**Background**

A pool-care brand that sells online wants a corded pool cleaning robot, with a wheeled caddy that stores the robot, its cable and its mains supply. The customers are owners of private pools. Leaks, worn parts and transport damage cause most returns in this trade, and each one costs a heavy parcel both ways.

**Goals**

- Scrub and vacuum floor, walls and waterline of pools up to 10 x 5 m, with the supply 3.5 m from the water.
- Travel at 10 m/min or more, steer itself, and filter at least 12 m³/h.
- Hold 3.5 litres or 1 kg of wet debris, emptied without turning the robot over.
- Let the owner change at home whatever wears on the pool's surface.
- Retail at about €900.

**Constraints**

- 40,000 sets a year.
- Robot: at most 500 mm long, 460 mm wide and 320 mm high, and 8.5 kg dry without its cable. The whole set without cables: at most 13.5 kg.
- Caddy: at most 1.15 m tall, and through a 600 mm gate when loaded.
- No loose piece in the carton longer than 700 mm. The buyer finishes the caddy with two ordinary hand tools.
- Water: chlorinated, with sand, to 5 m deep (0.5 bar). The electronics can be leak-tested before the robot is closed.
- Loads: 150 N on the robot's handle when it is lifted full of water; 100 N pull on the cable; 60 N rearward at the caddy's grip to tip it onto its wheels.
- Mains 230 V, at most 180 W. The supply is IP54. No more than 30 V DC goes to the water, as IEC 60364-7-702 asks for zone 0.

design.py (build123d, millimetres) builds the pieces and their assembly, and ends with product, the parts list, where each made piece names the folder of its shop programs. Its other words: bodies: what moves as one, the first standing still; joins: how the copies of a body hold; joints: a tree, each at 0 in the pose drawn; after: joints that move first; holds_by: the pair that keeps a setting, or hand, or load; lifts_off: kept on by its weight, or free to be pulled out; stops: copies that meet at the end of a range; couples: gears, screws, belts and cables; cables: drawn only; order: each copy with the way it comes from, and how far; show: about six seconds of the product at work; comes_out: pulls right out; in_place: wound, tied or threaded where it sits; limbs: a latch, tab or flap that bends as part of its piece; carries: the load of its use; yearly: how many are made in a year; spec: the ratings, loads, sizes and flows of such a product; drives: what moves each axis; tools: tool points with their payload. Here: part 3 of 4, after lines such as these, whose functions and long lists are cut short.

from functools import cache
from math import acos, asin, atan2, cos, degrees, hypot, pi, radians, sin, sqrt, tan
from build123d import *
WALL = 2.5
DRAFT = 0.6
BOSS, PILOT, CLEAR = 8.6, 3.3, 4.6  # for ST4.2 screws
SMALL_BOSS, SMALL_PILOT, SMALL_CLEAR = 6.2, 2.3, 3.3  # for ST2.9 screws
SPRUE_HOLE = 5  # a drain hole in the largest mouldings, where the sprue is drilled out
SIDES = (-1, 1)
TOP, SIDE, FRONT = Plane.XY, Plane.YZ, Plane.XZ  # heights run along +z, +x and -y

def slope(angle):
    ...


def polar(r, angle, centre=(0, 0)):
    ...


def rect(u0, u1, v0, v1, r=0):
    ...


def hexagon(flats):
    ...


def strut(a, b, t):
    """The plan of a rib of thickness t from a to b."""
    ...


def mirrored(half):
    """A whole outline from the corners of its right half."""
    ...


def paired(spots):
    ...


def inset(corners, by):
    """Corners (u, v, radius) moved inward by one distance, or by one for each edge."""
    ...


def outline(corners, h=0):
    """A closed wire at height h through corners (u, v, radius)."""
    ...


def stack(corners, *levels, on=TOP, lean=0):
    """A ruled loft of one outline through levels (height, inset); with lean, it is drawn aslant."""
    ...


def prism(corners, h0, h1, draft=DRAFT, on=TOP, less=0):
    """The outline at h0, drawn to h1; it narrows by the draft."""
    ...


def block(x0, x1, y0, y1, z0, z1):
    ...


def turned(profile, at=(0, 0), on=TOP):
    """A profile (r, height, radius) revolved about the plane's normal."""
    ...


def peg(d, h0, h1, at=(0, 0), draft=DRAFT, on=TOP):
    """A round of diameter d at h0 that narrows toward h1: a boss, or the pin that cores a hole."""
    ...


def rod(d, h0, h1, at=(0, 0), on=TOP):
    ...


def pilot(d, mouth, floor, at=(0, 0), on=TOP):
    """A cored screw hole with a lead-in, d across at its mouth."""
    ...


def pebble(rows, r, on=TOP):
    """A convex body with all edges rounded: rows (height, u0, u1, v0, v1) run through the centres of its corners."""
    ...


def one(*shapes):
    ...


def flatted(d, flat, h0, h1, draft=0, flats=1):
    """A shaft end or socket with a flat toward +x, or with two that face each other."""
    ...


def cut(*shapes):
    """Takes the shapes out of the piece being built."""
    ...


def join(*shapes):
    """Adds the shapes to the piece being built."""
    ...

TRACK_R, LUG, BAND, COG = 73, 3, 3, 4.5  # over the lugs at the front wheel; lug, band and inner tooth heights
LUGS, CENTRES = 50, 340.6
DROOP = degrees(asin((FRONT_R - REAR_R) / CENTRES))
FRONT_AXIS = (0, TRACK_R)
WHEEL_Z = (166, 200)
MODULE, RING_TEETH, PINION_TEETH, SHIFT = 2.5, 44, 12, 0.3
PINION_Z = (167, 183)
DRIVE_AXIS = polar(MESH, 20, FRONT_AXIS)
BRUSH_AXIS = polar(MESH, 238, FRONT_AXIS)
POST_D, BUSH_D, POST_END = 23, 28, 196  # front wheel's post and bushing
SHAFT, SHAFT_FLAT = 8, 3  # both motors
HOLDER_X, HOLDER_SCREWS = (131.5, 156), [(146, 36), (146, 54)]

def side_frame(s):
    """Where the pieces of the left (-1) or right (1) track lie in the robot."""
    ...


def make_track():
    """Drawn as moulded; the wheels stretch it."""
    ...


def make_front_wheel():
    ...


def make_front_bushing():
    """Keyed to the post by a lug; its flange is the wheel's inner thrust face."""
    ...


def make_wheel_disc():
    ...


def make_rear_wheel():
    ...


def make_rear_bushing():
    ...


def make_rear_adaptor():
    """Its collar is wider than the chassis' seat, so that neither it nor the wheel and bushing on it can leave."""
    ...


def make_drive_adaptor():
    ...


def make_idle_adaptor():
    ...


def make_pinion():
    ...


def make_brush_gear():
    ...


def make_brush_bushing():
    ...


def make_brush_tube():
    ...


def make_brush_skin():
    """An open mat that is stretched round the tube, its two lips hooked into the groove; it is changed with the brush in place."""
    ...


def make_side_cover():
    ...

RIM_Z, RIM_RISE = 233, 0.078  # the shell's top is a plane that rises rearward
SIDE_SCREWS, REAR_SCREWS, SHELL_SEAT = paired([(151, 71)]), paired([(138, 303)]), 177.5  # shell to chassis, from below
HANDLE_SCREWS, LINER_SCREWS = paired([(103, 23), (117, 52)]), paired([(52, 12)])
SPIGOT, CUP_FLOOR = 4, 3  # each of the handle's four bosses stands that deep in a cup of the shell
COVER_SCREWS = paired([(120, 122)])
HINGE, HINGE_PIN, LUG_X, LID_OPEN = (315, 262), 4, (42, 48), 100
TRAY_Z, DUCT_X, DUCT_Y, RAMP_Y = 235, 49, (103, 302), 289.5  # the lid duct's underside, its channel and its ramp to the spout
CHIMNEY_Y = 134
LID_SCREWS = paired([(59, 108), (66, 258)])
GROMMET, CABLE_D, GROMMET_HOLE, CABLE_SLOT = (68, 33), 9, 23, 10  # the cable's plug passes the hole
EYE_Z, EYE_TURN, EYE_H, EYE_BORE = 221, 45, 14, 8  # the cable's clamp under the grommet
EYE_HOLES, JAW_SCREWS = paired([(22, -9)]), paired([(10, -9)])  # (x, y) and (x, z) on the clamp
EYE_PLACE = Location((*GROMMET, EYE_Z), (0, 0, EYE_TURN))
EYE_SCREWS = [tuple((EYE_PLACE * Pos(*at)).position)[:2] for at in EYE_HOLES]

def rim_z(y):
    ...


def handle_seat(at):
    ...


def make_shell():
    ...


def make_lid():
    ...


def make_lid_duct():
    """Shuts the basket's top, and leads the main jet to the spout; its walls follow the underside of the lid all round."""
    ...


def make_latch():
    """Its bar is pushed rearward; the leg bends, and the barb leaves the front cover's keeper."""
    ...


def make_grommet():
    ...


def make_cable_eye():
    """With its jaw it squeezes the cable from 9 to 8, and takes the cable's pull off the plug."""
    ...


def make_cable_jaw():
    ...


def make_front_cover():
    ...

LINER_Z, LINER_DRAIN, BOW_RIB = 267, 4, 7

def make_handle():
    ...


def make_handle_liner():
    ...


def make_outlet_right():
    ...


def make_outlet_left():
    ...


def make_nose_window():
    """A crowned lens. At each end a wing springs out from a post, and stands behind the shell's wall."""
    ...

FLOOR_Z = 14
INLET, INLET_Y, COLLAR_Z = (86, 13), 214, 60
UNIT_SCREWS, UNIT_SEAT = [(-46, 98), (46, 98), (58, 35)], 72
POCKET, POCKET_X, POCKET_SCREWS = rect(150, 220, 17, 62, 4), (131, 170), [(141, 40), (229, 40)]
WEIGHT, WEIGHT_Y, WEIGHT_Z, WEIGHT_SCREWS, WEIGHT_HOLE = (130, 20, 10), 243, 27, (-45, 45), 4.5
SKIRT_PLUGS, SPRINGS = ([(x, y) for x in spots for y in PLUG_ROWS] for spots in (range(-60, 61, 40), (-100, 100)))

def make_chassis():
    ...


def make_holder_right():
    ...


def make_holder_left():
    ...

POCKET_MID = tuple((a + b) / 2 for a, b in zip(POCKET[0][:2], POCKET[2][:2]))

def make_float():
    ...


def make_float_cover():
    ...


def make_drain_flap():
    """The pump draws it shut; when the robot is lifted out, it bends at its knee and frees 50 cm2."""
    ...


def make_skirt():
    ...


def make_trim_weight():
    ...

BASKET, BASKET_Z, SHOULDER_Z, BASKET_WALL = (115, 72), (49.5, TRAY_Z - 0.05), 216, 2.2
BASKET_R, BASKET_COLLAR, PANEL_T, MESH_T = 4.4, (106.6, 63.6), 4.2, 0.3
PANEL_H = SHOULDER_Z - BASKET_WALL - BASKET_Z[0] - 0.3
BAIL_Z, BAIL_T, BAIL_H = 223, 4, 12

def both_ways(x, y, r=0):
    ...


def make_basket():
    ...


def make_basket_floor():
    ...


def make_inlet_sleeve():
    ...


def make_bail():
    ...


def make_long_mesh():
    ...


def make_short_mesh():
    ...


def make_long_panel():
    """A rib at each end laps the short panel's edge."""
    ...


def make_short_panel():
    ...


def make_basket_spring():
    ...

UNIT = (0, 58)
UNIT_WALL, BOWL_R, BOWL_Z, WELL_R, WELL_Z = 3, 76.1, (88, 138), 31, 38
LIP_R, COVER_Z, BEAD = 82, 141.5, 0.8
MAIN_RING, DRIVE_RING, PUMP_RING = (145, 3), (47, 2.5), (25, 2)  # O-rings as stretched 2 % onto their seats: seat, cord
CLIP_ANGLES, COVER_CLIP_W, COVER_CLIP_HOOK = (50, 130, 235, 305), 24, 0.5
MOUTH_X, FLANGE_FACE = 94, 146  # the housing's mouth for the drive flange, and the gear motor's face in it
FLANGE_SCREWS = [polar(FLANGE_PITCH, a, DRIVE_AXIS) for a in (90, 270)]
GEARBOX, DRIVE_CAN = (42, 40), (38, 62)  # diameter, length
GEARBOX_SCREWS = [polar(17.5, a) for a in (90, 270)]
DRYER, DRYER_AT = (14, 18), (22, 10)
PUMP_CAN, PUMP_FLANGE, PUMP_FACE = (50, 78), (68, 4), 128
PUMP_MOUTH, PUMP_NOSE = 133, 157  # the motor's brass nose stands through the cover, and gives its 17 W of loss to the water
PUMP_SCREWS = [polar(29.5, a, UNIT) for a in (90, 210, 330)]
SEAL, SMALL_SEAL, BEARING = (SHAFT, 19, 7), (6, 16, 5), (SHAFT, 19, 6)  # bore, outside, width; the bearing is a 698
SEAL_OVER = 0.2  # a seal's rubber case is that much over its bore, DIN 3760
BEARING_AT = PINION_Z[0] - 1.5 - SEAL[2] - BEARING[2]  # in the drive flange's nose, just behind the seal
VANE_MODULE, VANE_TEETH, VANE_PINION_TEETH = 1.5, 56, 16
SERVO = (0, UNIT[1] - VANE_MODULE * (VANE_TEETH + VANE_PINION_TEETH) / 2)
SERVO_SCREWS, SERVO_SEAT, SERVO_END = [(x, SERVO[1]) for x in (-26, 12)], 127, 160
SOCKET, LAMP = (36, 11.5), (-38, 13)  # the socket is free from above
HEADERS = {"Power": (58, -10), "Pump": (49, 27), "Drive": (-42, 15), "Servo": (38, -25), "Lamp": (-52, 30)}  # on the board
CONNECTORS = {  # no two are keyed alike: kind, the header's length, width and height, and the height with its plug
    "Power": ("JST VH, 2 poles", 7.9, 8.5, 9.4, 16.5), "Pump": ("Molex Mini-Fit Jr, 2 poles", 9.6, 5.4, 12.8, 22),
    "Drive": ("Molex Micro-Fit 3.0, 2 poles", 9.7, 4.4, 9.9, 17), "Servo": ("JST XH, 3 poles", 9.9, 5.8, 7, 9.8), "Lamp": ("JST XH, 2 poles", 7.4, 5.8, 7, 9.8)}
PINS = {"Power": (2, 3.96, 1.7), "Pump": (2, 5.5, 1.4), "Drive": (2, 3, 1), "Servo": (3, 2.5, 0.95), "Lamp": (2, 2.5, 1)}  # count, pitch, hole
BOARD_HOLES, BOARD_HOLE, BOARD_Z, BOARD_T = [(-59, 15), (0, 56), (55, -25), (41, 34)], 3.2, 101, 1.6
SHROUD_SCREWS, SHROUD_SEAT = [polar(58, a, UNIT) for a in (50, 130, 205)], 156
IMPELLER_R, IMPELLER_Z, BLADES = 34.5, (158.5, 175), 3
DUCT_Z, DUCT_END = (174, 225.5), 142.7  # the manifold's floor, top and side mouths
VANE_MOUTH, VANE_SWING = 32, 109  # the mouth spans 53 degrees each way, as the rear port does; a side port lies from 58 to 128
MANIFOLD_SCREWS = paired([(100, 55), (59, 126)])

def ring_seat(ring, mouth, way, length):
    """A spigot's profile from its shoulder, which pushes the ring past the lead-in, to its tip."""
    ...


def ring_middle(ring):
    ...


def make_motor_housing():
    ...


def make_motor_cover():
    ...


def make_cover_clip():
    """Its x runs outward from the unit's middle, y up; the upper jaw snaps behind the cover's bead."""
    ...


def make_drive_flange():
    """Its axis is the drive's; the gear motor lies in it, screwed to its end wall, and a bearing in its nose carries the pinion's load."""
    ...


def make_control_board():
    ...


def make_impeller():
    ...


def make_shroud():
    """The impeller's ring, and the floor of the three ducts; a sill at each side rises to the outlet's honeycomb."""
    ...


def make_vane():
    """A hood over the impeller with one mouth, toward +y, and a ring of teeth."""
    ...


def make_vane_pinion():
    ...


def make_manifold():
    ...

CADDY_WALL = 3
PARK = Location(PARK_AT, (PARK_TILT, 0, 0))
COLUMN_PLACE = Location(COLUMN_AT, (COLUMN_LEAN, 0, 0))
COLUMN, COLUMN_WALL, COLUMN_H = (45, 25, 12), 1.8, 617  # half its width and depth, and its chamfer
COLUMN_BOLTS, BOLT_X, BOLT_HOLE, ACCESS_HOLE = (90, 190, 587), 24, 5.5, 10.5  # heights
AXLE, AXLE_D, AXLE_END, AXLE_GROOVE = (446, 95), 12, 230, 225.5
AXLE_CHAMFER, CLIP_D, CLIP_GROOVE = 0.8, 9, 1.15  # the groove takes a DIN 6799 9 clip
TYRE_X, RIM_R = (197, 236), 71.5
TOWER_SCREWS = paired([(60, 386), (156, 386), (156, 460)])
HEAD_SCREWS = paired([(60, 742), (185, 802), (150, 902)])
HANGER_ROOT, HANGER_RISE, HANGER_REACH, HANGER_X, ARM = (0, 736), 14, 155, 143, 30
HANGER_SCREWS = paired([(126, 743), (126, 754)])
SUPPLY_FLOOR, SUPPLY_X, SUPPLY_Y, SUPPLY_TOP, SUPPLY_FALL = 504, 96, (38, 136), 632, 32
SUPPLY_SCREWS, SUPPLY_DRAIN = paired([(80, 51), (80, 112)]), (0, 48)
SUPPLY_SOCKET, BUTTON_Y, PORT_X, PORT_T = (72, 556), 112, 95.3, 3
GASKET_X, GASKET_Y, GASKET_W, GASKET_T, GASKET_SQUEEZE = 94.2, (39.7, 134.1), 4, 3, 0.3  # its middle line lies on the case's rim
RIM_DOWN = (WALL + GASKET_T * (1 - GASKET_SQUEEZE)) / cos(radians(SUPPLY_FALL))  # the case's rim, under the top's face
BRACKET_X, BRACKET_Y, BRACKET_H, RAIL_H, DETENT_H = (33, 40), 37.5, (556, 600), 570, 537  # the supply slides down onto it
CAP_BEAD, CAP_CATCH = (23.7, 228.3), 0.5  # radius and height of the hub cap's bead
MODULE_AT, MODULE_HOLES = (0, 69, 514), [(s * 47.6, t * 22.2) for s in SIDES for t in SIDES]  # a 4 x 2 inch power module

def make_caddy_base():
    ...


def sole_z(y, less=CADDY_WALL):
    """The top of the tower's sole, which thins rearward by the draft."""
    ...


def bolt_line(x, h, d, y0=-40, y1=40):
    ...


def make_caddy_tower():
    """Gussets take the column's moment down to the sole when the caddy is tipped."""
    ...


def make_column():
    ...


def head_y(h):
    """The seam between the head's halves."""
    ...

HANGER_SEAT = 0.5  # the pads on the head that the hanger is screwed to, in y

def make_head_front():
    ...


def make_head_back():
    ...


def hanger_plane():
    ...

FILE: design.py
def hanger_body(less):
    """Two arms and a front bar with a raised lip, open below."""
    x, y, lean = HANGER_X, -HANGER_REACH, slope(HANGER_RISE)
    frame = mirrored([(x - ARM, y + 32.5, 14), (x - ARM, 0), (x, 0), (x, y + 12, 22), (80, y, 300)])
    arms = stack(frame, (-4, less), (21 - less * 0.4, less + 0.5), (24 - less, 3.5 + less * 0.45), on=hanger_plane(), lean=-lean)
    rows = [(18, 129, 3, 27), (48 - less * 0.4, 113, 6.5, 24), (51 - less, 109 + less * 0.5, 9 - less * 0.5, 22 + less * 0.5)]
    lip = [Pos(0, -lean * h) * outline(inset(mirrored([(w, y + back + 4, 2.5), (w, y + front + 11, 2.5), (78, y + front, 100)]), less), h)
           for h, w, front, back in rows]
    return one(arms, hanger_plane() * Solid.make_loft(lip, ruled=True))


def under_hanger(up=0):
    notch = prism(mirrored([(80, -10), (68, 10 + up)]), HANGER_REACH - 45, HANGER_REACH + 20, 0, FRONT)
    return hanger_plane() * one(block(-220, 220, -260, 80, -70, up), notch)


def hanger_cores(grow=0):
    """Slots that hollow the screw blocks, above each hole."""
    return [prism(rect(x - 2.2, x + 2.2, h + 4.1, h + (6.9 if h < 750 else 6), 0.5), -2, 11 + grow, 1, FRONT, -grow) for x, h in HANGER_SCREWS]


def make_hanger():
    with BuildPart() as hanger:
        join(hanger_body(0))
        cut(hanger_body(WALL))
        inside = hanger_body(WALL / 2)
        join(*(prism(rect(-150, 150, y - 1, y + 1), 800, 730, 0.55) & inside for y in (-40, -70, -100)))
        join(*(prism(rect(x - 1, x + 1, -160, -110), 825, 770, 0.55) & inside for x in (-100, -50, 0, 50, 100)))
        for s in SIDES:  # a truss of ribs under each arm and under the bar
            arm, bar = ([(s * x, y) for x, y in line] for line in ([(114, -14), (142, -40), (114, -70), (142, -100)], [(0, -120), (50, -152), (100, -120)]))
            join(*(prism(strut(a, b, 2), top, top - 56, 0.55) & inside for line, top in ((arm, 796), (bar, 826)) for a, b in zip(line, line[1:])))
        join(*(prism(rect(x - 4.1, x + 4.1, -13, HANGER_SEAT), 764, 735, 0.55) & one(inside, block(-150, 150, -2, 1, 730, 759)) for x in (-126, 126)))
        cut(under_hanger(), block(-160, 160, HANGER_SEAT, 20, 700, 800), *(pilot(PILOT, -HANGER_SEAT, 14, at, FRONT) for at in HANGER_SCREWS),
            *hanger_cores())
    return hanger.part


def caddy_wheel_pockets(grow):
    pocket = [(30, -7.5, 3), (57.5, -23.5, 4), (65.5, 0, 55), (57.5, 23.5, 4), (30, 7.5, 3)]
    return [Rot(0, 0, a) * stack(pocket, (TYRE_X[1] + 1, -grow), (TYRE_X[1] - 17 - grow, 2 - grow)) for a in range(0, 360, 60)]


def catch_windows():
    """Under each of the three catches for the hub cap."""
    return [Rot(0, 0, a) * prism(rect(21.2, 24.1, -3.3, 3.3), AXLE_GROOVE - 4, CAP_BEAD[1] + 0.1) for a in range(0, 360, 120)]


def make_caddy_wheel():
    inner, face = TYRE_X[0] + 1, TYRE_X[1] - 1
    with BuildPart() as wheel:
        join(turned([(0, inner), (RIM_R - 0.4, inner), (RIM_R, face - 2), (RIM_R + 2, face - 2), (RIM_R + 2, face), (26, face), (24, face),
                     (23.8, AXLE_GROOVE - 0.5), (0, AXLE_GROOVE - 0.5)]))
        room = turned([(9.2, inner), (RIM_R - 2.6, inner), (RIM_R - 3, face - WALL), (26.4, face - WALL), (26.2, AXLE_GROOVE - 3),
                       (9.5, AXLE_GROOVE - 3)])
        cut(room.cut(*caddy_wheel_pockets(2.2)), *caddy_wheel_pockets(0))
        cut(*(Rot(0, 0, a) * prism(rect(35, 62, -2.4, 2.4, 2.3), face + 0.2, face - 0.8, 40) for a in range(30, 360, 60)))  # a groove along each spoke
        join(peg(18.4, inner + 0.1, TYRE_X[0], draft=0))
        r, z = CAP_BEAD[0] - CAP_CATCH, CAP_BEAD[1] + 0.1
        join(*(Rot(0, 0, a) * prism([(r + 1.3, z), (r, z), (r + 0.02, z + 0.6), (r + 1.3, z + 4.6)], -3, 3, 0, FRONT) for a in range(0, 360, 120)))
        cut(peg(AXLE_D + 0.85, TYRE_X[0], AXLE_GROOVE), *catch_windows())
    return wheel.part


def make_hub_cap():
    face, foot, (r, z) = TYRE_X[1], AXLE_GROOVE - 0.45, CAP_BEAD
    with BuildPart() as cap:
        join(turned([(21.7, foot), (r - 0.9, foot), (r, z - 0.8), (r, z), (r - 0.6, z), (r - 0.6, face - 2), (r + 0.15, face - 2), (r + 0.1, face),
                     (13, face), (12, face + 1), (4.5, face + 1), (4.5, face - 1), (11, face - 1), (12, face - 2), (21.5, face - 2)]))
    return cap.part


def make_tyre():
    """Stretched 2 % on its rim."""
    inner, outer = TYRE_X
    with BuildPart() as tyre:
        join(turned([(RIM_R - 1.9, inner), (AXLE[1] - 0.7, inner, 5), (AXLE[1], (inner + outer) / 2), (AXLE[1] - 0.7, outer, 5), (RIM_R + 2.3, outer),
                     (RIM_R + 2.2, outer - 3), (RIM_R - 1.5, outer - 3)]))
    return tyre.part


def make_axle():
    with BuildPart() as axle:
        with BuildSketch(Plane.XZ):
            with BuildLine():
                r = AXLE_D / 2
                Polyline((0, 0), (r, 0), (r, AXLE_GROOVE), (CLIP_D / 2, AXLE_GROOVE), (CLIP_D / 2, AXLE_GROOVE + CLIP_GROOVE),
                         (r, AXLE_GROOVE + CLIP_GROOVE), (r, AXLE_END - AXLE_CHAMFER), (r - AXLE_CHAMFER, AXLE_END), (0, AXLE_END), close=True)
            make_face()
        revolve(axis=Axis.Z)
        mirror(about=Plane.XY)
    return axle.part


def supply_h(y):
    return SUPPLY_TOP - (y - COLUMN[1]) * slope(SUPPLY_FALL)


def under_supply_top(down):
    return prism([(-20, 440), (220, 440), (220, supply_h(220) - down), (-20, supply_h(-20) - down)], -160, 160, 0, SIDE)


def on_supply_top(y, down=0):
    """A place on the sloping top, or that far under it."""
    return Location((0, y, supply_h(y) - down), (-SUPPLY_FALL, 0, 0))


def supply_body(less):
    x, front, back = SUPPLY_X - 6, SUPPLY_Y[0] + 6, SUPPLY_Y[1] - 6
    rear = prism([(60, SUPPLY_FLOOR - 46 + less * 1.6), (190, SUPPLY_FLOOR + 108 + less * 1.6), (190, 440)], -120, 120, 0, SIDE)
    flanks = [prism([(s * 62, SUPPLY_FLOOR - 6 + less * 1.5), (s * 110, SUPPLY_FLOOR + 44 + less * 1.5), (s * 110, 440)], 0, -200, 0, FRONT)
              for s in SIDES]
    return pebble([(SUPPLY_FLOOR + 6, -x + 1.5, x - 1.5, front + 1.5, back - 1), (660, -x, x, front, back + 0.5)], 6 - less).cut(rear, *flanks)


def make_supply_bracket():
    """Holds the nuts of the head's bolts, whose tips stand free; the supply hangs on its wings, and a tongue keeps it down."""
    (body, wing), (low, high), y, seat = BRACKET_X, BRACKET_H, BRACKET_Y, COLUMN[1] + WALL
    tongue = [(y - 2, low + 1), (y - 2, DETENT_H - 0.1), (y, DETENT_H - 0.1), (y + 1, DETENT_H + 0.45), (y + 1, DETENT_H + 1.5), (y, DETENT_H + 5), (y, low + 1)]
    with BuildPart() as bracket:
        join(prism(rect(-body, body, low, high, 3), 1 - y, -COLUMN[1], 1, FRONT), prism(rect(-wing, wing, low, high, 3), -y, WALL - y, 0, FRONT))
        cut(prism(rect(-body, body, low, high, 3), -y, -seat, 1, FRONT, WALL))
        join(prism(tongue, -6, 6, 0, SIDE), *(peg(13.8, 1 - seat, -seat - 5.5, (s * BOLT_X, COLUMN_BOLTS[2]), on=FRONT) for s in SIDES))
        for s in SIDES:
            pocket = [(s * BOLT_X + v, COLUMN_BOLTS[2] + u) for u, v in hexagon(7.94)]
            cut(stack(pocket, (-seat, 0.025), (-seat - 4.8, -0.025), (-seat - 5.5, -0.5), on=FRONT), bolt_line(s * BOLT_X, COLUMN_BOLTS[2], BOLT_HOLE))
    return bracket.part


def rail_channel(s, grow=0):
    """The way of the bracket's wing, open below."""
    return prism(rect(s * (BRACKET_X[0] - 1), s * (BRACKET_X[1] + 0.2), BRACKET_Y - WALL - 0.1, BRACKET_Y + 0.1), BRACKET_H[1] + grow, RAIL_H - 1, -DRAFT,
                 less=-grow)


def make_supply_case():
    """A tub without openings but for the two sealed connectors and a weep hole at its lowest point."""
    (y, h), wall, catch = SUPPLY_SOCKET, SUPPLY_Y[0] + 2, BRACKET_Y + 0.4
    hood = rect(y - 19, y + 19, h - 30, h + 16, 7)
    with BuildPart() as case:
        join(supply_body(0))
        cut(supply_body(WALL))
        join(*(prism(rect(x - 0.9, x + 0.9, 532, 584), -wall, 9 - wall, DRAFT, FRONT) for x, in paired([(v,) for v in range(50, 81, 6)])))
        join(prism(rect(-BRACKET_X[1] - 3.2, BRACKET_X[1] + 3.2, RAIL_H, BRACKET_H[1] + WALL, 2), -wall, 2 * WALL + 0.3 - BRACKET_Y, 1, FRONT))
        cut(prism(rect(-BRACKET_X[0], BRACKET_X[0], RAIL_H - 5, BRACKET_H[1] - 0.2), -BRACKET_Y - 0.6, -30, -1, FRONT, -0.2), *(rail_channel(s) for s in SIDES))
        join(prism([(wall, DETENT_H - 6), (catch, DETENT_H - 2), (catch, DETENT_H), (wall, DETENT_H + 1.15)], -5, 5, 0, SIDE))
        join(*(peg(13, SUPPLY_FLOOR + 1, supply_h(at[1]) - 17, at) & supply_body(WALL / 2) for at in SUPPLY_SCREWS))
        join(*(peg(SMALL_BOSS + 0.4, SUPPLY_FLOOR + 1, MODULE_AT[2], (u, v + MODULE_AT[1])) for u, v in MODULE_HOLES))
        join(*(block(s * (SUPPLY_X - 2), s * PORT_X, y - 17.5, y + 17.5, h - 14, h + 14.5) for s in SIDES))
        join((prism(hood, 2 - SUPPLY_X, -SUPPLY_X - 7, 1, SIDE) - prism(hood, 2 - SUPPLY_X, -SUPPLY_X - 7, -1, SIDE, 2.2))
             & prism(rect(y - 30, y + 30, h - 13, h + 30), 3 - SUPPLY_X, -SUPPLY_X - 8, 1, SIDE))  # a hood over the mains inlet
        add(under_supply_top(RIM_DOWN), mode=Mode.INTERSECT)
        cut(*(peg(9.2, SUPPLY_FLOOR - 1, supply_h(at[1]) - 19.5, at) for at in SUPPLY_SCREWS),
            *(rod(SMALL_CLEAR, supply_h(at[1]) - 20, supply_h(at[1]) - 16, at) for at in SUPPLY_SCREWS))
        cut(*(pilot(SMALL_PILOT, MODULE_AT[2], SUPPLY_FLOOR + 1.5, (u, v + MODULE_AT[1])) for u, v in MODULE_HOLES))
        cut(rod(SPRUE_HOLE, SUPPLY_FLOOR - 1, SUPPLY_FLOOR + 4, SUPPLY_DRAIN),
            prism(rect(-42, 42, 58, 90, 3), SUPPLY_FLOOR - 1, SUPPLY_FLOOR + 0.5, 5))  # the label's recess
        cut(prism(rect(y - 13.6, y + 13.6, h - 10, h + 10), -SUPPLY_X - 1, -SUPPLY_X + 5, 0, SIDE),
            rod(16.2, SUPPLY_X - 5, SUPPLY_X + 1, SUPPLY_SOCKET, SIDE))  # IEC 60320 C18 cut-out; M16 socket
    return case.part


def gasket_outline():
    """The gasket's middle line, in the plane of the case's rim."""
    return both_ways(GASKET_X, (GASKET_Y[1] - GASKET_Y[0]) / 2 / cos(radians(SUPPLY_FALL)), 5.4)


def make_supply_gasket():
    """Closed-cell foam, drawn as cut; the case's rim sinks 30 % into it."""
    with BuildPart() as gasket:
        with BuildSketch():
            add(Face(outline(inset(gasket_outline(), -GASKET_W / 2))))
            add(Face(outline(inset(gasket_outline(), GASKET_W / 2))), mode=Mode.SUBTRACT)
        extrude(amount=GASKET_T)
    return gasket.part


def supply_lid(less):
    return prism(mirrored([(106, COLUMN[1] - 0.5, 8), (106, 162, 14)]), 520, 650, 1, less=less - 0.5 - 0.1 * bool(less)) & under_supply_top(less * 1.18)


def make_supply_top():
    """Its skirt runs all round; inside it two ribs hold the gasket and straddle the case's rim."""
    level = cos(radians(SUPPLY_FALL))

    def wall(by, draft):
        """An upright wall that far inside the gasket's middle line."""
        levels = [(-down * level, [(by + down * slope(draft)) / f for f in (level, 1, level, 1)]) for down in (1.5, RIM_DOWN + 3.5)]
        return on_supply_top(sum(GASKET_Y) / 2) * stack(gasket_outline(), *levels, lean=-slope(SUPPLY_FALL))

    with BuildPart() as top:
        join(supply_lid(0))
        cut(supply_lid(WALL), under_supply_top(12))
        join(*(wall(outer, 1) - wall(inner, -1) for outer, inner in ((-4.6, -2.55), (2.55, 4.6))))
        join(*(peg(SMALL_BOSS + 0.8, 630, supply_h(at[1]) - 17, at, 0.55) & under_supply_top(1.5) for at in SUPPLY_SCREWS))
        cut(rod(12.2, 540, 600, tuple((on_supply_top(BUTTON_Y) * Pos(0, 0, -WALL / 2)).position)[:2]))
        cut(*(pilot(SMALL_PILOT, supply_h(at[1]) - 17, supply_h(at[1]) - 3, at) for at in SUPPLY_SCREWS))
    return top.part


# ---------------------------------------------------------------- bought parts

def make_screw(d, length):
    """Pan head, for plastics."""
    head = 0.95 * d
    with BuildPart() as screw:
        join(turned([(0, -length), (0.1 * d, -length), (d / 2, 0.8 * d - length), (d / 2, 0), (head, 0), (head, 0.48 * d), (0.62 * d, 0.83 * d),
                     (0, 0.83 * d)]))
        cut(*(Rot(0, 0, a) * block(-d / 2, d / 2, -0.4, 0.4, 0.45 * d, d) for a in (0, 90)))
    return screw.part


def make_bolt(d, length):
    """ISO 7045."""
    head, high = {2.5: (2.5, 2.1), 4: (4, 3.1), 5: (4.75, 3.7)}[d]
    with BuildPart() as bolt:
        join(turned([(0, -length), (d / 2 - 0.4, -length), (d / 2, 0.4 - length), (d / 2, 0), (head, 0), (head, 0.45 * high),
                     (0.57 * head, high), (0, high)]))
        cut(*(Rot(0, 0, a) * block(-d / 2, d / 2, -0.4, 0.4, high / 2, high) for a in (0, 90)))
    return bolt.part


def make_nut(d, flats, high):
    with BuildPart() as nut:
        with BuildSketch():
            RegularPolygon(flats / 2, 6, major_radius=False)
            Circle(d / 2, mode=Mode.SUBTRACT)
        extrude(amount=high)
    return nut.part


def make_lock_nut():
    """ISO 7040 M5."""
    with BuildPart() as nut:
        join(make_nut(5, 8, 4.7), turned([(2.5, 4.7), (3.75, 4.7), (3.2, 6.2), (2.5, 6.2)]))
    return nut.part


def make_ring(bore, outside, width):
    with BuildPart() as ring:
        with BuildSketch():
            Circle(outside / 2)
            Circle(bore / 2, mode=Mode.SUBTRACT)
        extrude(amount=width)
    return ring.part


def make_o_ring(bore, cord):
    with BuildPart() as ring:
        Torus((bore + cord) / 2, cord / 2)
    return ring.part


def make_pin(length):
    # the knurl that grips is drawn smooth
    with BuildPart() as pin:
        join(turned([(0, 0), (1.7, 0), (HINGE_PIN / 2, 0.6), (HINGE_PIN / 2, length - 0.6), (1.7, length), (0, length)]))
    return pin.part


def make_e_clip():
    with BuildPart() as clip:
        with BuildSketch():
            Circle(9.25)
            Circle(4.5, mode=Mode.SUBTRACT)
            Rectangle(12, 7.6, align=(Align.MIN, Align.CENTER), mode=Mode.SUBTRACT)
        extrude(amount=1.1)
    return clip.part


def flatted_shaft(d, flat, start, shoulder, end, screw, depth, flats=1):
    shaft = one(rod(d, start, shoulder), flatted(d, flat, shoulder, end, flats=flats))
    return shaft - rod(screw, end - depth, end)


def make_drive_motor():
    joint = FLANGE_FACE - GEARBOX[1]
    back = joint - DRIVE_CAN[1]
    with BuildPart() as motor:
        join(turned([(0, back - 3), (6, back - 3), (6, back), (DRIVE_CAN[0] / 2, back, 2), (DRIVE_CAN[0] / 2, joint), (GEARBOX[0] / 2, joint),
                     (GEARBOX[0] / 2, FLANGE_FACE, 0.8), (SHAFT / 2 + 0.05, FLANGE_FACE), (SHAFT / 2 + 0.05, joint + 20), (0, joint + 20)]))
        cut(*(rod(4, FLANGE_FACE - 9, FLANGE_FACE, at) for at in GEARBOX_SCREWS))
    return motor.part


def make_drive_shaft():
    with BuildPart() as shaft:
        join(flatted_shaft(SHAFT, SHAFT_FLAT, FLANGE_FACE - GEARBOX[1] + 20.1, PINION_Z[0], PINION_Z[1] - WALL, 4, 11, flats=2))
    return shaft.part


def make_pump_stator():
    """Can with magnets and brushes, and the plated brass flange whose nose holds the front bearings and the shaft seal."""
    r, under, seat = PUMP_CAN[0] / 2, PUMP_FACE - PUMP_FLANGE[1], ring_seat(PUMP_RING, PUMP_MOUTH, 1, PUMP_NOSE - PUMP_MOUTH)
    back, bore = under - PUMP_CAN[1], SHAFT / 2 + 0.05
    with BuildPart() as stator:
        join(turned([(0, back), (r, back, 3), (r, under), (PUMP_FLANGE[0] / 2, under), (PUMP_FLANGE[0] / 2, PUMP_FACE), (seat[0][0], PUMP_FACE), *seat,
                     (bore, PUMP_NOSE), (bore, under - 2), (17.5, under - 2), (17.5, back + 24), (9, back + 24), (9, back + 9), (bore, back + 9),
                     (bore, back + 2), (0, back + 2)]))
        cut(pilot(SEAL[1], PUMP_NOSE, PUMP_NOSE - SEAL[2]), *(rod(SMALL_CLEAR, under, PUMP_FACE, (x, y - UNIT[1])) for x, y in PUMP_SCREWS))
    return stator.part


def make_pump_rotor():
    """Shaft, commutator and slotted armature."""
    back = PUMP_FACE - PUMP_FLANGE[1] - PUMP_CAN[1]
    with BuildPart() as rotor:
        join(flatted_shaft(SHAFT, SHAFT_FLAT, back + 2.1, IMPELLER_Z[0], IMPELLER_Z[1] - WALL, 4, 11), rod(15, back + 10, back + 25),
             rod(28, back + 25, back + 75), rod(34, back + 32, back + 68))
        cut(*(Rot(0, 0, a) * block(14.5, 18, -0.8, 0.8, back + 32, back + 68) for a in range(0, 360, 30)))
    return rotor.part


def make_servo():
    with BuildPart() as servo:
        join(prism(rect(-22, 8, -7, 7, 1), SERVO_SEAT - 24, SERVO_SEAT + 6, 0), prism(rect(-29.5, 15.5, -6, 6, 1), SERVO_SEAT - 2, SERVO_SEAT, 0))
        cut(rod(SMALL_SEAL[0] + 0.1, SERVO_SEAT - 6, SERVO_SEAT + 6),
            *(rod(SMALL_CLEAR, SERVO_SEAT - 2, SERVO_SEAT, (x, 0)) for x, _ in SERVO_SCREWS))
    return servo.part


def make_servo_shaft():
    with BuildPart() as shaft:
        join(flatted_shaft(SMALL_SEAL[0], 2, SERVO_SEAT - 5.9, SERVO_END - 10, SERVO_END, 2.5, 8))
    return shaft.part


def make_socket():
    """Its flange bears on z = 0, behind the wall."""
    with BuildPart() as socket:
        join(turned([(0, -12), (7, -12), (7, -3), (10, -3), (10, 0), (8, 0), (8, 17), (0, 17)]))
    return socket.part


def plug_nut():
    return turned([(8, 10), (11, 10), (11, 21), (0, 21), (0, 17), (8, 17)])


def make_robot_plug():
    with BuildPart() as body:
        join(plug_nut(), turned([(0, 20), (8, 20), (8, 28), (6, 34), (0, 34)]))
    return body.part


def make_header(length, width, high, count, pitch, hole):
    """A shrouded header; the slot in one wall keys its plug."""
    with BuildPart() as body:
        join(prism(both_ways(length / 2, width / 2), 0, high, 0), *(rod(hole - 0.2, 1, -3, ((k - (count - 1) / 2) * pitch, 0)) for k in range(count)))
        cut(prism(both_ways(length / 2, width / 2), 2, high, 0, less=0.7), block(-0.8, 0.8, 0, width, 2, high))
    return body.part


def make_lead_plug(length, width, mated):
    with BuildPart() as body:
        join(prism(both_ways(length / 2, width / 2), 2, mated, 0, less=0.68), block(-0.7, 0.7, 0, width / 2, 2, mated))
    return body.part


def make_supply_plug():
    with BuildPart() as body:
        join(plug_nut(), turned([(0, 20), (10, 20), (10, 42), (7.5, 48), (6, 72), (0, 72)]))
    return body.part


def make_socket_cap():
    """Hangs by its strap from under the socket's nut."""
    with BuildPart() as cap:
        join(rod(24, 0, 1.5) - rod(16.2, 0, 1.5), prism([(0, -11), (1.5, -11), (30, -19), (30, -20.5), (0, -13.5)], -3, 3, 0, Plane.ZY))
        join(turned([(0, -8), (14, -8, 2), (14, 8), (11, 8), (11, -5), (0, -5)], (32, -33), Plane.ZY))
    return cap.part


def make_button():
    """Its bezel and gasket bear on z = 0."""
    with BuildPart() as button:
        join(turned([(0, -22), (6, -22), (6, 0), (10, 0), (9.5, 2.5), (5.5, 2.5), (5, 6), (0, 6)]))
    return button.part


def make_lamp():
    """Its bezel and gasket bear on z = 0."""
    with BuildPart() as lamp:
        join(turned([(0, -14), (4, -14), (4, 0), (5.5, 0), (5.5, 2.5), (3, 2.5), (2.6, 6), (0, 6)]))
    return lamp.part


def make_mains_inlet():
    with BuildPart() as inlet:
        join(prism(both_ways(15.3, 11.3, 1), 0, 2.5, 0), prism(both_ways(13.5, 9.9, 1), 0, -20, 0))
        join(*(prism([(s * 13, -PORT_T), (s * 14.2, -PORT_T), (s * 13, -8)], -4, 4, 0, FRONT) for s in SIDES))
        cut(prism(both_ways(11.5, 8, 2), 3, -15, 0))
    return inlet.part


def make_mains_plug():
    with BuildPart() as body:
        join(prism(both_ways(11.52, 8.02, 2), -14.9, 3, 0), prism(both_ways(14, 11, 4), 2.6, 24, 4),
             turned([(0, 0), (7, 0), (4.5, 26), (0, 26)], (0, 15), FRONT))
    return body.part


def make_wall_plug():
    with BuildPart() as body:
        join(turned([(0, 0), (18, 0, 1), (18, 20, 2), (11, 34), (6, 52), (0, 52)]), *(rod(4.8, 1, -19, (s * 9.5, 0)) for s in SIDES))
    return body.part


def make_power_module():
    """Potted in an aluminium case."""
    with BuildPart() as module:
        join(block(-50.8, 50.8, -25.4, 25.4, 0, 1.6), prism(both_ways(43, 25.4, 2), 1.6, 30, 0))
        cut(*(rod(SMALL_CLEAR, 0, 2, at) for at in MODULE_HOLES))
    return module.part


def make_desiccant():
    """A rolled sachet, stuffed into its pocket."""
    with BuildPart() as sachet:
        join(turned([(0, 0), (DRYER[0] / 2 + 0.5, 0, 3), (DRYER[0] / 2 + 0.5, DRYER[1], 3), (0, DRYER[1])]))
    return sachet.part


def make_swivel_body():
    with BuildPart() as body:
        join(turned([(0, -60), (7, -60), (9, -46), (14, -44, 3), (14, 30, 2), (8.05, 30), (8.05, 8), (10.1, 8), (10.1, 0), (0, 0)]))
    return body.part


def make_swivel_spindle():
    with BuildPart() as spindle:
        join(turned([(0, 0.1), (10, 0.1), (10, 7.9), (8, 7.9), (8, 30.3), (11, 30.3), (11, 38), (7, 40), (6, 60), (0, 60)]))
    return spindle.part

def make_cable_float():
    with BuildPart() as ball:
        join(turned([(CABLE_D / 2, -20), (9, -20), (13, -10, 14), (12, 6, 30), (8, 20), (CABLE_D / 2, 20)]))
    return ball.part


# ---------------------------------------------------------------- places

UP, DOWN, REAR, AHEAD, RIGHT, LEFT = (0, 0, 1), (0, 0, -1), (0, 1, 0), (0, -1, 0), (1, 0, 0), (-1, 0, 0)
FLOOR = Location()


def facing(point, way=UP, x=None):
    """A place whose z points that way."""
    return Plane(origin=point, x_dir=x or (REAR if abs(way[0]) > 0.9 else RIGHT), z_dir=way).location


def across(at, s=1, turn=0):
    """A place on an axis across the product; at is (y, z)."""
    return facing((0, *at), (s, 0, 0), (0, *polar(1, turn)))


def on_track(s, u=0, z=0, turn=0):
    return PARK * side_frame(s).location * Location((u, 0, z), (0, 0, turn))


def in_mesh(axis):
    """The turn that puts a pinion on that axis in mesh with the front wheel's ring."""
    angle = degrees(atan2(axis[1] - FRONT_AXIS[1], axis[0] - FRONT_AXIS[0]))
    return angle - (angle + DROOP) * RING_TEETH / PINION_TEETH


def spot(frame, *point):
    return [round(v, 3) for v in (frame * Pos(*point)).position]


def heading(frame, way):
    return [round(v, 5) for v in ((frame * Pos(*way)).position - frame.position).normalized()]


DRIVE_PLACE = PARK * across(DRIVE_AXIS, -1)
PINION_PLACE = PARK * across(DRIVE_AXIS, -1, in_mesh(DRIVE_AXIS))
FRONT_BRUSH = {s: PARK * across(BRUSH_AXIS, s, in_mesh(BRUSH_AXIS)) for s in SIDES}
REAR_BRUSH = {s: on_track(s, CENTRES) for s in SIDES}
UNIT_PLACE, SERVO_PLACE, BASKET_PLACE = PARK * Pos(*UNIT), PARK * Pos(*SERVO), PARK * Pos(0, INLET_Y)
GROMMET_PLACE = PARK * Location((*GROMMET, rim_z(GROMMET[1]) + 1), (degrees(atan2(RIM_RISE, 1)), 0, 0))
PANEL_Z = BASKET_Z[0] + PANEL_H / 2 + 0.02
LONG_PANELS = [BASKET_PLACE * facing((0, s * (BASKET_COLLAR[1] + PANEL_T + 0.1), PANEL_Z), (0, -s, 0), RIGHT) for s in SIDES]
SHORT_PANELS = [BASKET_PLACE * facing((s * (BASKET_COLLAR[0] + PANEL_T + 0.1), 0, PANEL_Z), (-s, 0, 0), REAR) for s in SIDES]
OUTPUT_PLACE = COLUMN_PLACE * facing((PORT_X - PORT_T, *SUPPLY_SOCKET), RIGHT, REAR)
INLET_PLACE = COLUMN_PLACE * facing((-PORT_X, *SUPPLY_SOCKET), LEFT, AHEAD)
BUTTON_PLACE = COLUMN_PLACE * on_supply_top(BUTTON_Y)
GASKET_PLACE = COLUMN_PLACE * on_supply_top(sum(GASKET_Y) / 2, RIM_DOWN) * Pos(0, 0, -GASKET_T * GASKET_SQUEEZE)
HEADER_PLACES = {name: UNIT_PLACE * Pos(*at, BOARD_Z + BOARD_T) for name, at in HEADERS.items()}
SWIVEL_AT, FLOAT_AT, WALL_PLUG_AT = (0, 196, 893), (227, 330, 578), (60, 590, 18)
SWIVEL_PLACE = facing(SWIVEL_AT, LEFT)
BOLT_SPOTS = [(s * BOLT_X, h) for h in COLUMN_BOLTS for s in SIDES]
NUT_SEATS = dict(zip(COLUMN_BOLTS, (COLUMN[1] + 0.02 + CADDY_WALL,) * 2 + (COLUMN[1] + WALL,)))

if __name__ == "__main__":
    track, side_cover, front_wheel, rear_wheel = make_track(), make_side_cover(), make_front_wheel(), make_rear_wheel()
    brush_tube, brush_skin, caddy_wheel = make_brush_tube(), make_brush_skin(), make_caddy_wheel()
    headers = {name: HEADER_PLACES[name] * make_header(*row[1:4], *PINS[name]) for name, row in CONNECTORS.items()}
    plugs = {name: HEADER_PLACES[name] * make_lead_plug(*row[1:3], row[4]) for name, row in CONNECTORS.items()}
    screw, short_screw, long_screw, small_screw = make_screw(4.2, 16), make_screw(4.2, 13), make_screw(4.2, 19), make_screw(2.9, 9.5)
    assembly = Compound(children=[
        FLOOR * make_caddy_base(),  # Caddy base-1
        FLOOR * make_caddy_tower(),  # Caddy tower-1
        *[facing((*at, sole_z(at[1]))) * screw for at in TOWER_SCREWS],  # Tower screw
        across(AXLE) * make_axle(),  # Axle-1
        *[across(AXLE, s) * caddy_wheel for s in SIDES],  # Caddy wheel
        *[across(AXLE, s) * make_tyre() for s in SIDES],  # Tyre
        *[across(AXLE, s) * Pos(0, 0, AXLE_GROOVE + 0.02) * make_e_clip() for s in SIDES],  # Axle clip
        *[across(AXLE, s) * make_hub_cap() for s in SIDES],  # Hub cap
        COLUMN_PLACE * make_column(),  # Column-1
        *[COLUMN_PLACE * facing((x, COLUMN[1] - COLUMN_WALL, h), AHEAD) * make_bolt(5, 12) for x, h in BOLT_SPOTS[:4]],  # Column bolt
        *[COLUMN_PLACE * facing((x, -COLUMN[1], h), AHEAD) * make_bolt(5, 60) for x, h in BOLT_SPOTS[4:]],  # Head bolt
        *[COLUMN_PLACE * facing((x, NUT_SEATS[h], h), REAR, UP) * make_lock_nut() for x, h in BOLT_SPOTS],  # Column nut
        COLUMN_PLACE * make_head_front(),  # Head front-1
        COLUMN_PLACE * make_head_back(),  # Head back-1
        *[COLUMN_PLACE * facing((x, head_y(h) + 0.5, h), REAR) * short_screw for x, h in HEAD_SCREWS],  # Head screw
        COLUMN_PLACE * make_hanger(),  # Hanger-1
        *[COLUMN_PLACE * facing((x, HANGER_SEAT + CADDY_WALL, h), REAR) * screw for x, h in HANGER_SCREWS],  # Hanger screw
        COLUMN_PLACE * make_supply_bracket(),  # Supply bracket-1
        COLUMN_PLACE * make_supply_case(),  # Supply case-1
        GASKET_PLACE * make_supply_gasket(),  # Supply gasket-1
        COLUMN_PLACE * make_supply_top(),  # Supply top-1
        *[COLUMN_PLACE * facing((x, y, supply_h(y) - 19.5), DOWN) * small_screw for x, y in SUPPLY_SCREWS],  # Supply screw
        COLUMN_PLACE * Pos(*MODULE_AT) * make_power_module(),  # Power module-1
        *[COLUMN_PLACE * facing((u, v + MODULE_AT[1], MODULE_AT[2] + 1.6)) * small_screw for u, v in MODULE_HOLES],  # Module screw
        BUTTON_PLACE * make_button(),  # Button-1
        BUTTON_PLACE * Pos(0, 0, -WALL - 3) * make_nut(12, 17, 3),  # Button nut-1
        INLET_PLACE * make_mains_inlet(),  # Mains inlet-1
        INLET_PLACE * make_mains_plug(),  # Mains plug-1
        facing(WALL_PLUG_AT, LEFT, REAR) * make_wall_plug(),  # Wall plug-1
        *[place * make_socket() for place in (OUTPUT_PLACE, PARK * Pos(*SOCKET, BOWL_Z[1]))],  # Socket
        *[place * make_nut(16, 20, 4) for place in (OUTPUT_PLACE * Pos(0, 0, PORT_T + 1.5), PARK * Pos(*SOCKET, COVER_Z))],  # Socket nut
        OUTPUT_PLACE * Pos(0, 0, PORT_T) * make_socket_cap(),  # Socket cap-1
        OUTPUT_PLACE * make_supply_plug(),  # Supply plug-1
        SWIVEL_PLACE * make_swivel_body(),  # Swivel body-1
        SWIVEL_PLACE * make_swivel_spindle(),  # Swivel spindle-1
        facing(FLOAT_AT) * make_cable_float(),  # Cable float-1

        PARK * make_chassis(),  # Chassis-1
        PARK * Pos(0, INLET_Y, FLOOR_Z) * make_skirt(),  # Skirt-1
        PARK * make_drain_flap(),  # Drain flap-1
        *[PARK * Pos(*at, FLOOR_Z + WALL) * make_basket_spring() for at in SPRINGS],  # Basket spring
        PARK * Pos(0, WEIGHT_Y, WEIGHT_Z) * make_trim_weight(),  # Trim weight-1
        *[PARK * Pos(x, WEIGHT_Y, WEIGHT_Z + WEIGHT[2]) * long_screw for x in WEIGHT_SCREWS],  # Weight screw
        *[PARK * across(POCKET_MID, s, 90 - 90 * s) * make_float() for s in SIDES],  # Float
        *[PARK * across(POCKET_MID, s, 90 - 90 * s) * make_float_cover() for s in SIDES],  # Float cover
        *[PARK * facing((s * (POCKET_X[1] + WALL), *at), (s, 0, 0)) * short_screw for s in SIDES for at in POCKET_SCREWS],  # Float screw

        PARK * make_motor_housing(),  # Motor housing-1
        PARK * make_motor_cover(),  # Motor cover-1
        UNIT_PLACE * Pos(0, 0, BOWL_Z[1] - ring_middle(MAIN_RING)) * make_o_ring(*MAIN_RING),  # Main O-ring-1
        *[UNIT_PLACE * facing((0, 0, 0), (*polar(1, a - 90), 0), (*polar(1, a), 0)) * make_cover_clip() for a in CLIP_ANGLES],  # Cover clip
        UNIT_PLACE * Pos(0, 0, BOARD_Z) * make_control_board(),  # Control board-1
        *[UNIT_PLACE * Pos(*at, BOARD_Z + BOARD_T) * small_screw for at in BOARD_HOLES],  # Board screw
        headers["Power"],  # Power header-1
        headers["Pump"],  # Pump header-1
        headers["Drive"],  # Drive header-1
        headers["Servo"],  # Servo header-1
        headers["Lamp"],  # Lamp header-1
        plugs["Power"],  # Power lead plug-1
        plugs["Pump"],  # Pump lead plug-1
        plugs["Drive"],  # Drive lead plug-1
        plugs["Servo"],  # Servo lead plug-1
        plugs["Lamp"],  # Lamp lead plug-1
        PARK * Pos(*DRYER_AT, BOWL_Z[0] + 5) * make_desiccant(),  # Desiccant-1
        DRIVE_PLACE * make_drive_flange(),  # Drive flange-1
        DRIVE_PLACE * Pos(0, 0, MOUTH_X - ring_middle(DRIVE_RING)) * make_o_ring(*DRIVE_RING),  # Drive O-ring-1
        *[PARK * facing((-MOUTH_X - 3, *at), LEFT) * screw for at in FLANGE_SCREWS],  # Flange screw
        DRIVE_PLACE * make_drive_motor(),  # Drive motor-1
        *[DRIVE_PLACE * Pos(*at, FLANGE_FACE + UNIT_WALL) * make_bolt(4, 10) for at in GEARBOX_SCREWS],  # Gearbox screw
        PINION_PLACE * make_drive_shaft(),  # Drive shaft-1
        DRIVE_PLACE * Pos(0, 0, BEARING_AT) * make_ring(12, *BEARING[1:]),  # Bearing outer ring-1
        DRIVE_PLACE * Pos(0, 0, BEARING_AT) * make_ring(SHAFT, 11.5, BEARING[2]),  # Bearing inner ring-1
        *[place * make_ring(SHAFT, SEAL[1] + SEAL_OVER, SEAL[2]) for place in (DRIVE_PLACE * Pos(0, 0, BEARING_AT + BEARING[2]), UNIT_PLACE * Pos(0, 0, PUMP_NOSE - SEAL[2]))],  # Shaft seal
        UNIT_PLACE * Pos(0, 0, PUMP_MOUTH + ring_middle(PUMP_RING)) * make_o_ring(*PUMP_RING),  # Pump O-ring-1
        UNIT_PLACE * make_pump_stator(),  # Pump stator-1
        UNIT_PLACE * make_pump_rotor(),  # Pump rotor-1
        *[PARK * facing((*at, PUMP_FACE - PUMP_FLANGE[1]), DOWN) * make_screw(2.9, 13) for at in PUMP_SCREWS],  # Pump screw
        SERVO_PLACE * make_servo(),  # Servo-1
        SERVO_PLACE * Rot(0, 0, 90 + 180 / VANE_PINION_TEETH) * make_servo_shaft(),  # Servo shaft-1
        *[PARK * facing((*at, SERVO_SEAT - 2), DOWN) * small_screw for at in SERVO_SCREWS],  # Servo screw
        SERVO_PLACE * Pos(0, 0, COVER_Z) * make_ring(*SMALL_SEAL),  # Servo seal-1
        PARK * Pos(*LAMP, COVER_Z) * make_lamp(),  # Lamp-1
        PARK * facing((*LAMP, BOWL_Z[1]), DOWN) * make_nut(8, 10, 2.5),  # Lamp nut-1
        PARK * Pos(*SOCKET, BOWL_Z[1]) * make_robot_plug(),  # Robot plug-1
        UNIT_PLACE * make_impeller(),  # Impeller-1
        *[place * make_bolt(4, 10) for place in (PINION_PLACE * Pos(0, 0, PINION_Z[1]), UNIT_PLACE * Pos(0, 0, IMPELLER_Z[1]))],  # Shaft screw
        PARK * make_shroud(),  # Shroud-1
        *[PARK * Pos(*at, SHROUD_SEAT + WALL) * screw for at in SHROUD_SCREWS],  # Shroud screw
        UNIT_PLACE * make_vane(),  # Vane-1
        SERVO_PLACE * Rot(0, 0, 90 + 180 / VANE_PINION_TEETH) * make_vane_pinion(),  # Vane pinion-1
        SERVO_PLACE * Pos(0, 0, SERVO_END + 2) * make_bolt(2.5, 8),  # Vane screw-1
        PARK * make_manifold(),  # Manifold-1
        *[PARK * Pos(*at, DUCT_Z[0] + WALL) * small_screw for at in MANIFOLD_SCREWS],  # Manifold screw
        *[PARK * facing((*at, UNIT_SEAT - WALL), DOWN) * screw for at in UNIT_SCREWS],  # Unit screw

        PINION_PLACE * make_pinion(),  # Pinion-1
        *[place * brush_tube for place in (FRONT_BRUSH[1], REAR_BRUSH[1])],  # Brush tube
        *[places[s] * brush_skin for places in (FRONT_BRUSH, REAR_BRUSH) for s in SIDES],  # Brush skin
        FRONT_BRUSH[-1] * make_drive_adaptor(),  # Drive adaptor-1
        FRONT_BRUSH[1] * make_idle_adaptor(),  # Idle adaptor-1
        FRONT_BRUSH[-1] * make_brush_gear(),  # Brush gear-1
        FRONT_BRUSH[-1] * Pos(0, 0, PINION_Z[1]) * screw,  # Brush screw-1
        *[PARK * across(BRUSH_AXIS, s) * make_brush_bushing() for s in SIDES],  # Brush bushing
        PARK * make_holder_left(),  # Holder left-1
        PARK * make_holder_right(),  # Holder right-1
        *[PARK * facing((*at, FLOOR_Z - 3), DOWN) * screw for at in paired(HOLDER_SCREWS)],  # Holder screw
        *[REAR_BRUSH[s] * make_rear_adaptor() for s in SIDES],  # Rear adaptor
        *[REAR_BRUSH[s] * make_rear_bushing() for s in SIDES],  # Rear bushing
        *[REAR_BRUSH[s] * rear_wheel for s in SIDES],  # Rear wheel
        *[on_track(s, CENTRES, WHEEL_Z[1]) * screw for s in SIDES],  # Rear wheel screw
        *[on_track(s) * make_front_bushing() for s in SIDES],  # Front bushing
        *[on_track(s) * front_wheel for s in SIDES],  # Front wheel
        *[on_track(s) * make_wheel_disc() for s in SIDES],  # Wheel disc
        *[on_track(s, 0, POST_END + 2.2) * screw for s in SIDES],  # Front wheel screw
        *[on_track(s) * track for s in SIDES],  # Track
        *[on_track(s) * side_cover for s in SIDES],  # Side cover

        PARK * make_shell(),  # Shell-1
        *[PARK * facing((*at, SHELL_SEAT - WALL), DOWN) * make_screw(4.2, 32) for at in SIDE_SCREWS + REAR_SCREWS],  # Shell screw
        PARK * make_nose_window(),  # Nose window-1
        PARK * make_outlet_left(),  # Outlet left-1
        PARK * make_outlet_right(),  # Outlet right-1
        PARK * make_handle(),  # Handle-1
        PARK * make_handle_liner(),  # Handle liner-1
        *[PARK * facing((*at, LINER_Z), DOWN) * small_screw for at in LINER_SCREWS],  # Liner screw
        *[PARK * facing((*at, handle_seat(at) - CUP_FLOOR), DOWN) * long_screw for at in HANDLE_SCREWS],  # Handle screw
        PARK * EYE_PLACE * make_cable_eye(),  # Cable eye-1
        *[PARK * facing((*at, EYE_Z - 3), DOWN) * short_screw for at in EYE_SCREWS],  # Eye screw
        PARK * EYE_PLACE * make_cable_jaw(),  # Cable jaw-1
        *[PARK * EYE_PLACE * facing((x, 3, z), REAR) * small_screw for x, z in JAW_SCREWS],  # Jaw screw
        PARK * make_front_cover(),  # Front cover-1
        GROMMET_PLACE * make_grommet(),  # Grommet-1
        *[PARK * Pos(*at, rim_z(at[1]) + WALL) * small_screw for at in COVER_SCREWS],  # Cover screw
        PARK * make_lid(),  # Lid-1
        PARK * make_lid_duct(),  # Lid duct-1
        PARK * make_latch(),  # Latch-1
        *[PARK * facing((*at, TRAY_Z - WALL * (at[1] < CHIMNEY_Y)), DOWN) * screw for at in LID_SCREWS],  # Lid screw
        *[PARK * facing((s * (sum(LUG_X) / 2 + 8), *HINGE), (-s, 0, 0)) * make_pin(16) for s in SIDES],  # Hinge pin

        BASKET_PLACE * make_basket(),  # Basket-1
        BASKET_PLACE * make_basket_floor(),  # Basket floor-1
        BASKET_PLACE * make_inlet_sleeve(),  # Inlet sleeve-1
        *[place * make_long_panel() for place in LONG_PANELS],  # Long panel
        *[place * make_long_mesh() for place in LONG_PANELS],  # Long mesh
        *[place * make_short_panel() for place in SHORT_PANELS],  # Short panel
        *[place * make_short_mesh() for place in SHORT_PANELS],  # Short mesh
        BASKET_PLACE * Pos(0, 0, BAIL_Z) * make_bail(),  # Bail-1
        *[BASKET_PLACE * facing((0, s * (BASKET_COLLAR[1] + BAIL_T + 0.7), BAIL_Z), (0, -s, 0)) * make_pin(8) for s in SIDES],  # Bail pin
    ])


# ---------------------------------------------------------------- product

BLUE, WHITE, SLATE, PALE, DARK, BLACK = "#10397f plastic", "#f1f1f3 plastic", "#4b5661 plastic", "#b7bbc0 plastic", "#3d434a plastic", "#17181a plastic"
ACETAL, STAINLESS = "acetal (POM)", "stainless steel 316"
MADE = {
    ("ASA", BLUE): ["Shell", "Handle", "Handle liner"],
    ("ASA", WHITE): ["Lid", "Lid duct", "Front cover", "Outlet left", "Outlet right"],
    ("ABS", "#6d747c plastic"): ["Chassis", "Holder left", "Holder right", "Float cover"],
    ("PC", "#8a9098 plastic"): ["Nose window"],
    ("PP", "#e4e4e8 plastic"): ["Side cover", "Basket", "Basket floor", "Bail"],
    ("PP", BLACK): ["Long panel", "Short panel", "Shroud", "Manifold"],
    ("fabric", "#e8e8e4 plastic"): ["Long mesh", "Short mesh"],
    ("TPU", "#d2d4d6 plastic"): ["Track"],
    ("TPE", "#a9acb0 plastic"): ["Brush skin"],
    ("TPE", BLACK): ["Skirt", "Inlet sleeve", "Grommet"],
    ("rubber EPDM", "black rubber"): ["Drain flap"],
    (ACETAL, DARK): ["Front wheel", "Rear wheel", "Wheel disc", "Rear adaptor", "Drive adaptor", "Idle adaptor", "Vane", "Vane pinion"],
    (ACETAL, WHITE): ["Cover clip", "Latch", "Cable eye", "Cable jaw"],
    ("PBT-GF30", "#efece0 plastic"): ["Pinion", "Brush gear"],
    ("HDPE", "#efece0 plastic"): ["Front bushing", "Rear bushing", "Brush bushing"],
    ("PVC", DARK): ["Brush tube"],
    ("PP-GF30", BLACK): ["Motor housing", "Motor cover", "Drive flange", "Impeller"],
    ("foam", "#e9e9e0 plastic"): ["Float"],
    ("foam", "#2f86dc plastic"): ["Cable float"],
    ("foam", "#2b2a28 plastic"): ["Tyre"],
    ("FR4", "#1c6b35 plastic"): ["Control board"],
    ("stainless steel 304", "stainless steel"): ["Basket spring", "Axle"],
    (STAINLESS, "stainless steel"): ["Trim weight"],
    ("PP", SLATE): ["Caddy base", "Caddy tower", "Head front", "Head back"],
    ("PP", "#6b7682 plastic"): ["Caddy wheel", "Hub cap"],
    ("PP", PALE): ["Hanger"],
    ("PC-ABS V0", PALE): ["Supply case", "Supply top"],
    ("ASA", PALE): ["Supply bracket"],
    ("foam", "black rubber"): ["Supply gasket"],
    ("aluminium 6063-T6", "#a5a6aa paint"): ["Column"],
}
FASTENERS = {
    "TAPPING 4.2x13": ["Head screw", "Float screw", "Eye screw"],
    "TAPPING 4.2x16": ["Tower screw", "Hanger screw", "Flange screw", "Shroud screw", "Unit screw", "Brush screw", "Holder screw", "Rear wheel screw",
                       "Front wheel screw", "Lid screw"],
    "TAPPING 4.2x19": ["Weight screw", "Handle screw"],
    "TAPPING 4.2x32": ["Shell screw"],
    "TAPPING 2.9x9.5": ["Supply screw", "Module screw", "Jaw screw", "Board screw", "Servo screw", "Manifold screw", "Liner screw", "Cover screw"],
    "TAPPING 2.9x13": ["Pump screw"],
    "ISO7045 M5x12": ["Column bolt"], "ISO7045 M5x60": ["Head bolt"], "ISO7040 M5": ["Column nut"], "DIN6799 9": ["Axle clip"],
}


def bought(name, grams, finish=BLACK, material="PA6", **more):
    return {"bought": name, "grams": grams, "finish": finish, "material": material, **more}


def thread(male, d, pitch, start, end, spots=((0, 0),)):
    return [{"male": male, "d": d, "pitch": pitch, "from": [*at, start], "to": [*at, end]} for at in spots]


def copies(name, count=2):
    return [f"{name}-{k + 1}" for k in range(count)]


def each(*names):
    return [name if name[-1].isdigit() else name + "-1" for name in names]


def put(names, way=UP, travel=60, frame=PARK):
    return {"put": each(names) if isinstance(names, str) and names[0] != "@" else [names] if isinstance(names, str) else names,
            "from": heading(frame, way), "travel": travel}


def both(name, travel=60, frame=PARK):
    """The left and the right copy, each from its own side."""
    return [put(f"{name}{k + 1}" if name[0] == "@" else f"{name}-{k + 1}", (s, 0, 0), travel, frame) for k, s in enumerate(SIDES)]


def led(names, *moves, frame=PARK):
    return {"put": names, "path": [[round(v * Vector(move).length, 3) for v in heading(frame, move)] for move in moves]}


def group(name, first, *steps):
    return {"group": name, "steps": [{"put": each(first) if isinstance(first, str) else first}, *steps]}


def hinge(name, on, at, axis=RIGHT, frame=PARK, **more):
    return {"name": name, "type": "hinge", "on": on, "moves": name, "at": spot(frame, *at), "axis": heading(frame, axis), **more}


def lead(d, finish, body, frame, *points):
    """A cable through points (x, y, z, its direction there)."""
    return {"d": d, "finish": finish, "through": [[body, spot(frame, *p[:3]), heading(frame, p[3])] for p in points]}


def plug_top(name, pin=0):
    u, v = HEADERS[name]
    return u + pin, v + UNIT[1], BOARD_Z + BOARD_T + CONNECTORS[name][4], DOWN


def stowed(off, *stations):
    """A service loop round the bowl, through stations (r, angle, z, way); way is 1 or -1 round the bowl, or 0 upward."""
    return [(*polar(r + off, a, UNIT), z, (*polar(way, a + 90), 0) if way else UP) for r, a, z, way in stations]


def coil():
    """Eleven turns on the hanger: y, the middle's x, half the width, the top and the bottom of each."""
    turns = [(264, -4, 222, 957, 520), (254, -10, 214, 948, 490), (246, -6, 200, 939, 545), (240, -12, 226, 958, 484), (230, -4, 196, 941, 578),
             (226, -14, 216, 950, 500),
             (214, -8, 222, 958, 494), (210, -2, 204, 942, 556), (200, -12, 212, 951, 510), (190, -8, 220, 957, 522), (184, -2, 200, 944, 530)]
    points = []
    for y, x, half, top, bottom in turns:
        level = 745
        for a in range(0, 360, 45):
            high = top - level if a < 180 else level - bottom
            u, v = polar(1, a)
            points.append((x + half * u, y, level + high * v, (-half * v, 0, high * u)))
    return points


CABLE_BLUE, RED_WIRE, BLACK_WIRE = "#2f86dc plastic", "red plastic", "black plastic"
GEAR_MOTOR = "brushed DC planetary gear motor 24 V 25 W with thermal cut-out, 42 mm, 36:1, 110 rpm, 1.5 N m"
PUMP_MOTOR = "brushed DC pump motor 24 V 75 W with thermal cut-out and nickel-plated brass nose, 2800 rpm, 0.22 N m, three ball bearings"
SERVO_MOTOR = "geared multi-turn servo 5 V 3 W, 0.35 N m, 6 mm D shaft"
SWIVEL = "cable swivel with two-pole slip ring, 36 V 10 A, IP68"
ROLL = degrees(RING_TEETH / PINION_TEETH / TRACK_R)
RUN, SERVO_SWING = 90, VANE_SWING * VANE_TEETH / VANE_PINION_TEETH
LEAD_HEADERS, LEAD_PLUGS = (each(*(f"{name} {kind}" for name in CONNECTORS)) for kind in ("header", "lead plug"))
SNAPS = [
    ("Outlet left", "Shell"), ("Outlet right", "Shell"), ("Nose window", "Shell"), ("Grommet", "Front cover"),
    ("Side cover-1", "Chassis"), ("Side cover-2", "Chassis"), ("Skirt", "Chassis"), ("Drain flap", "Chassis"),
    ("Basket floor", "Basket"), ("Inlet sleeve", "Basket floor"), *((c, "Motor cover") for c in copies("Cover clip", 4)),
    ("Supply case", "Supply bracket"), ("Mains inlet", "Supply case"), *zip(copies("Hub cap"), copies("Caddy wheel")),
]
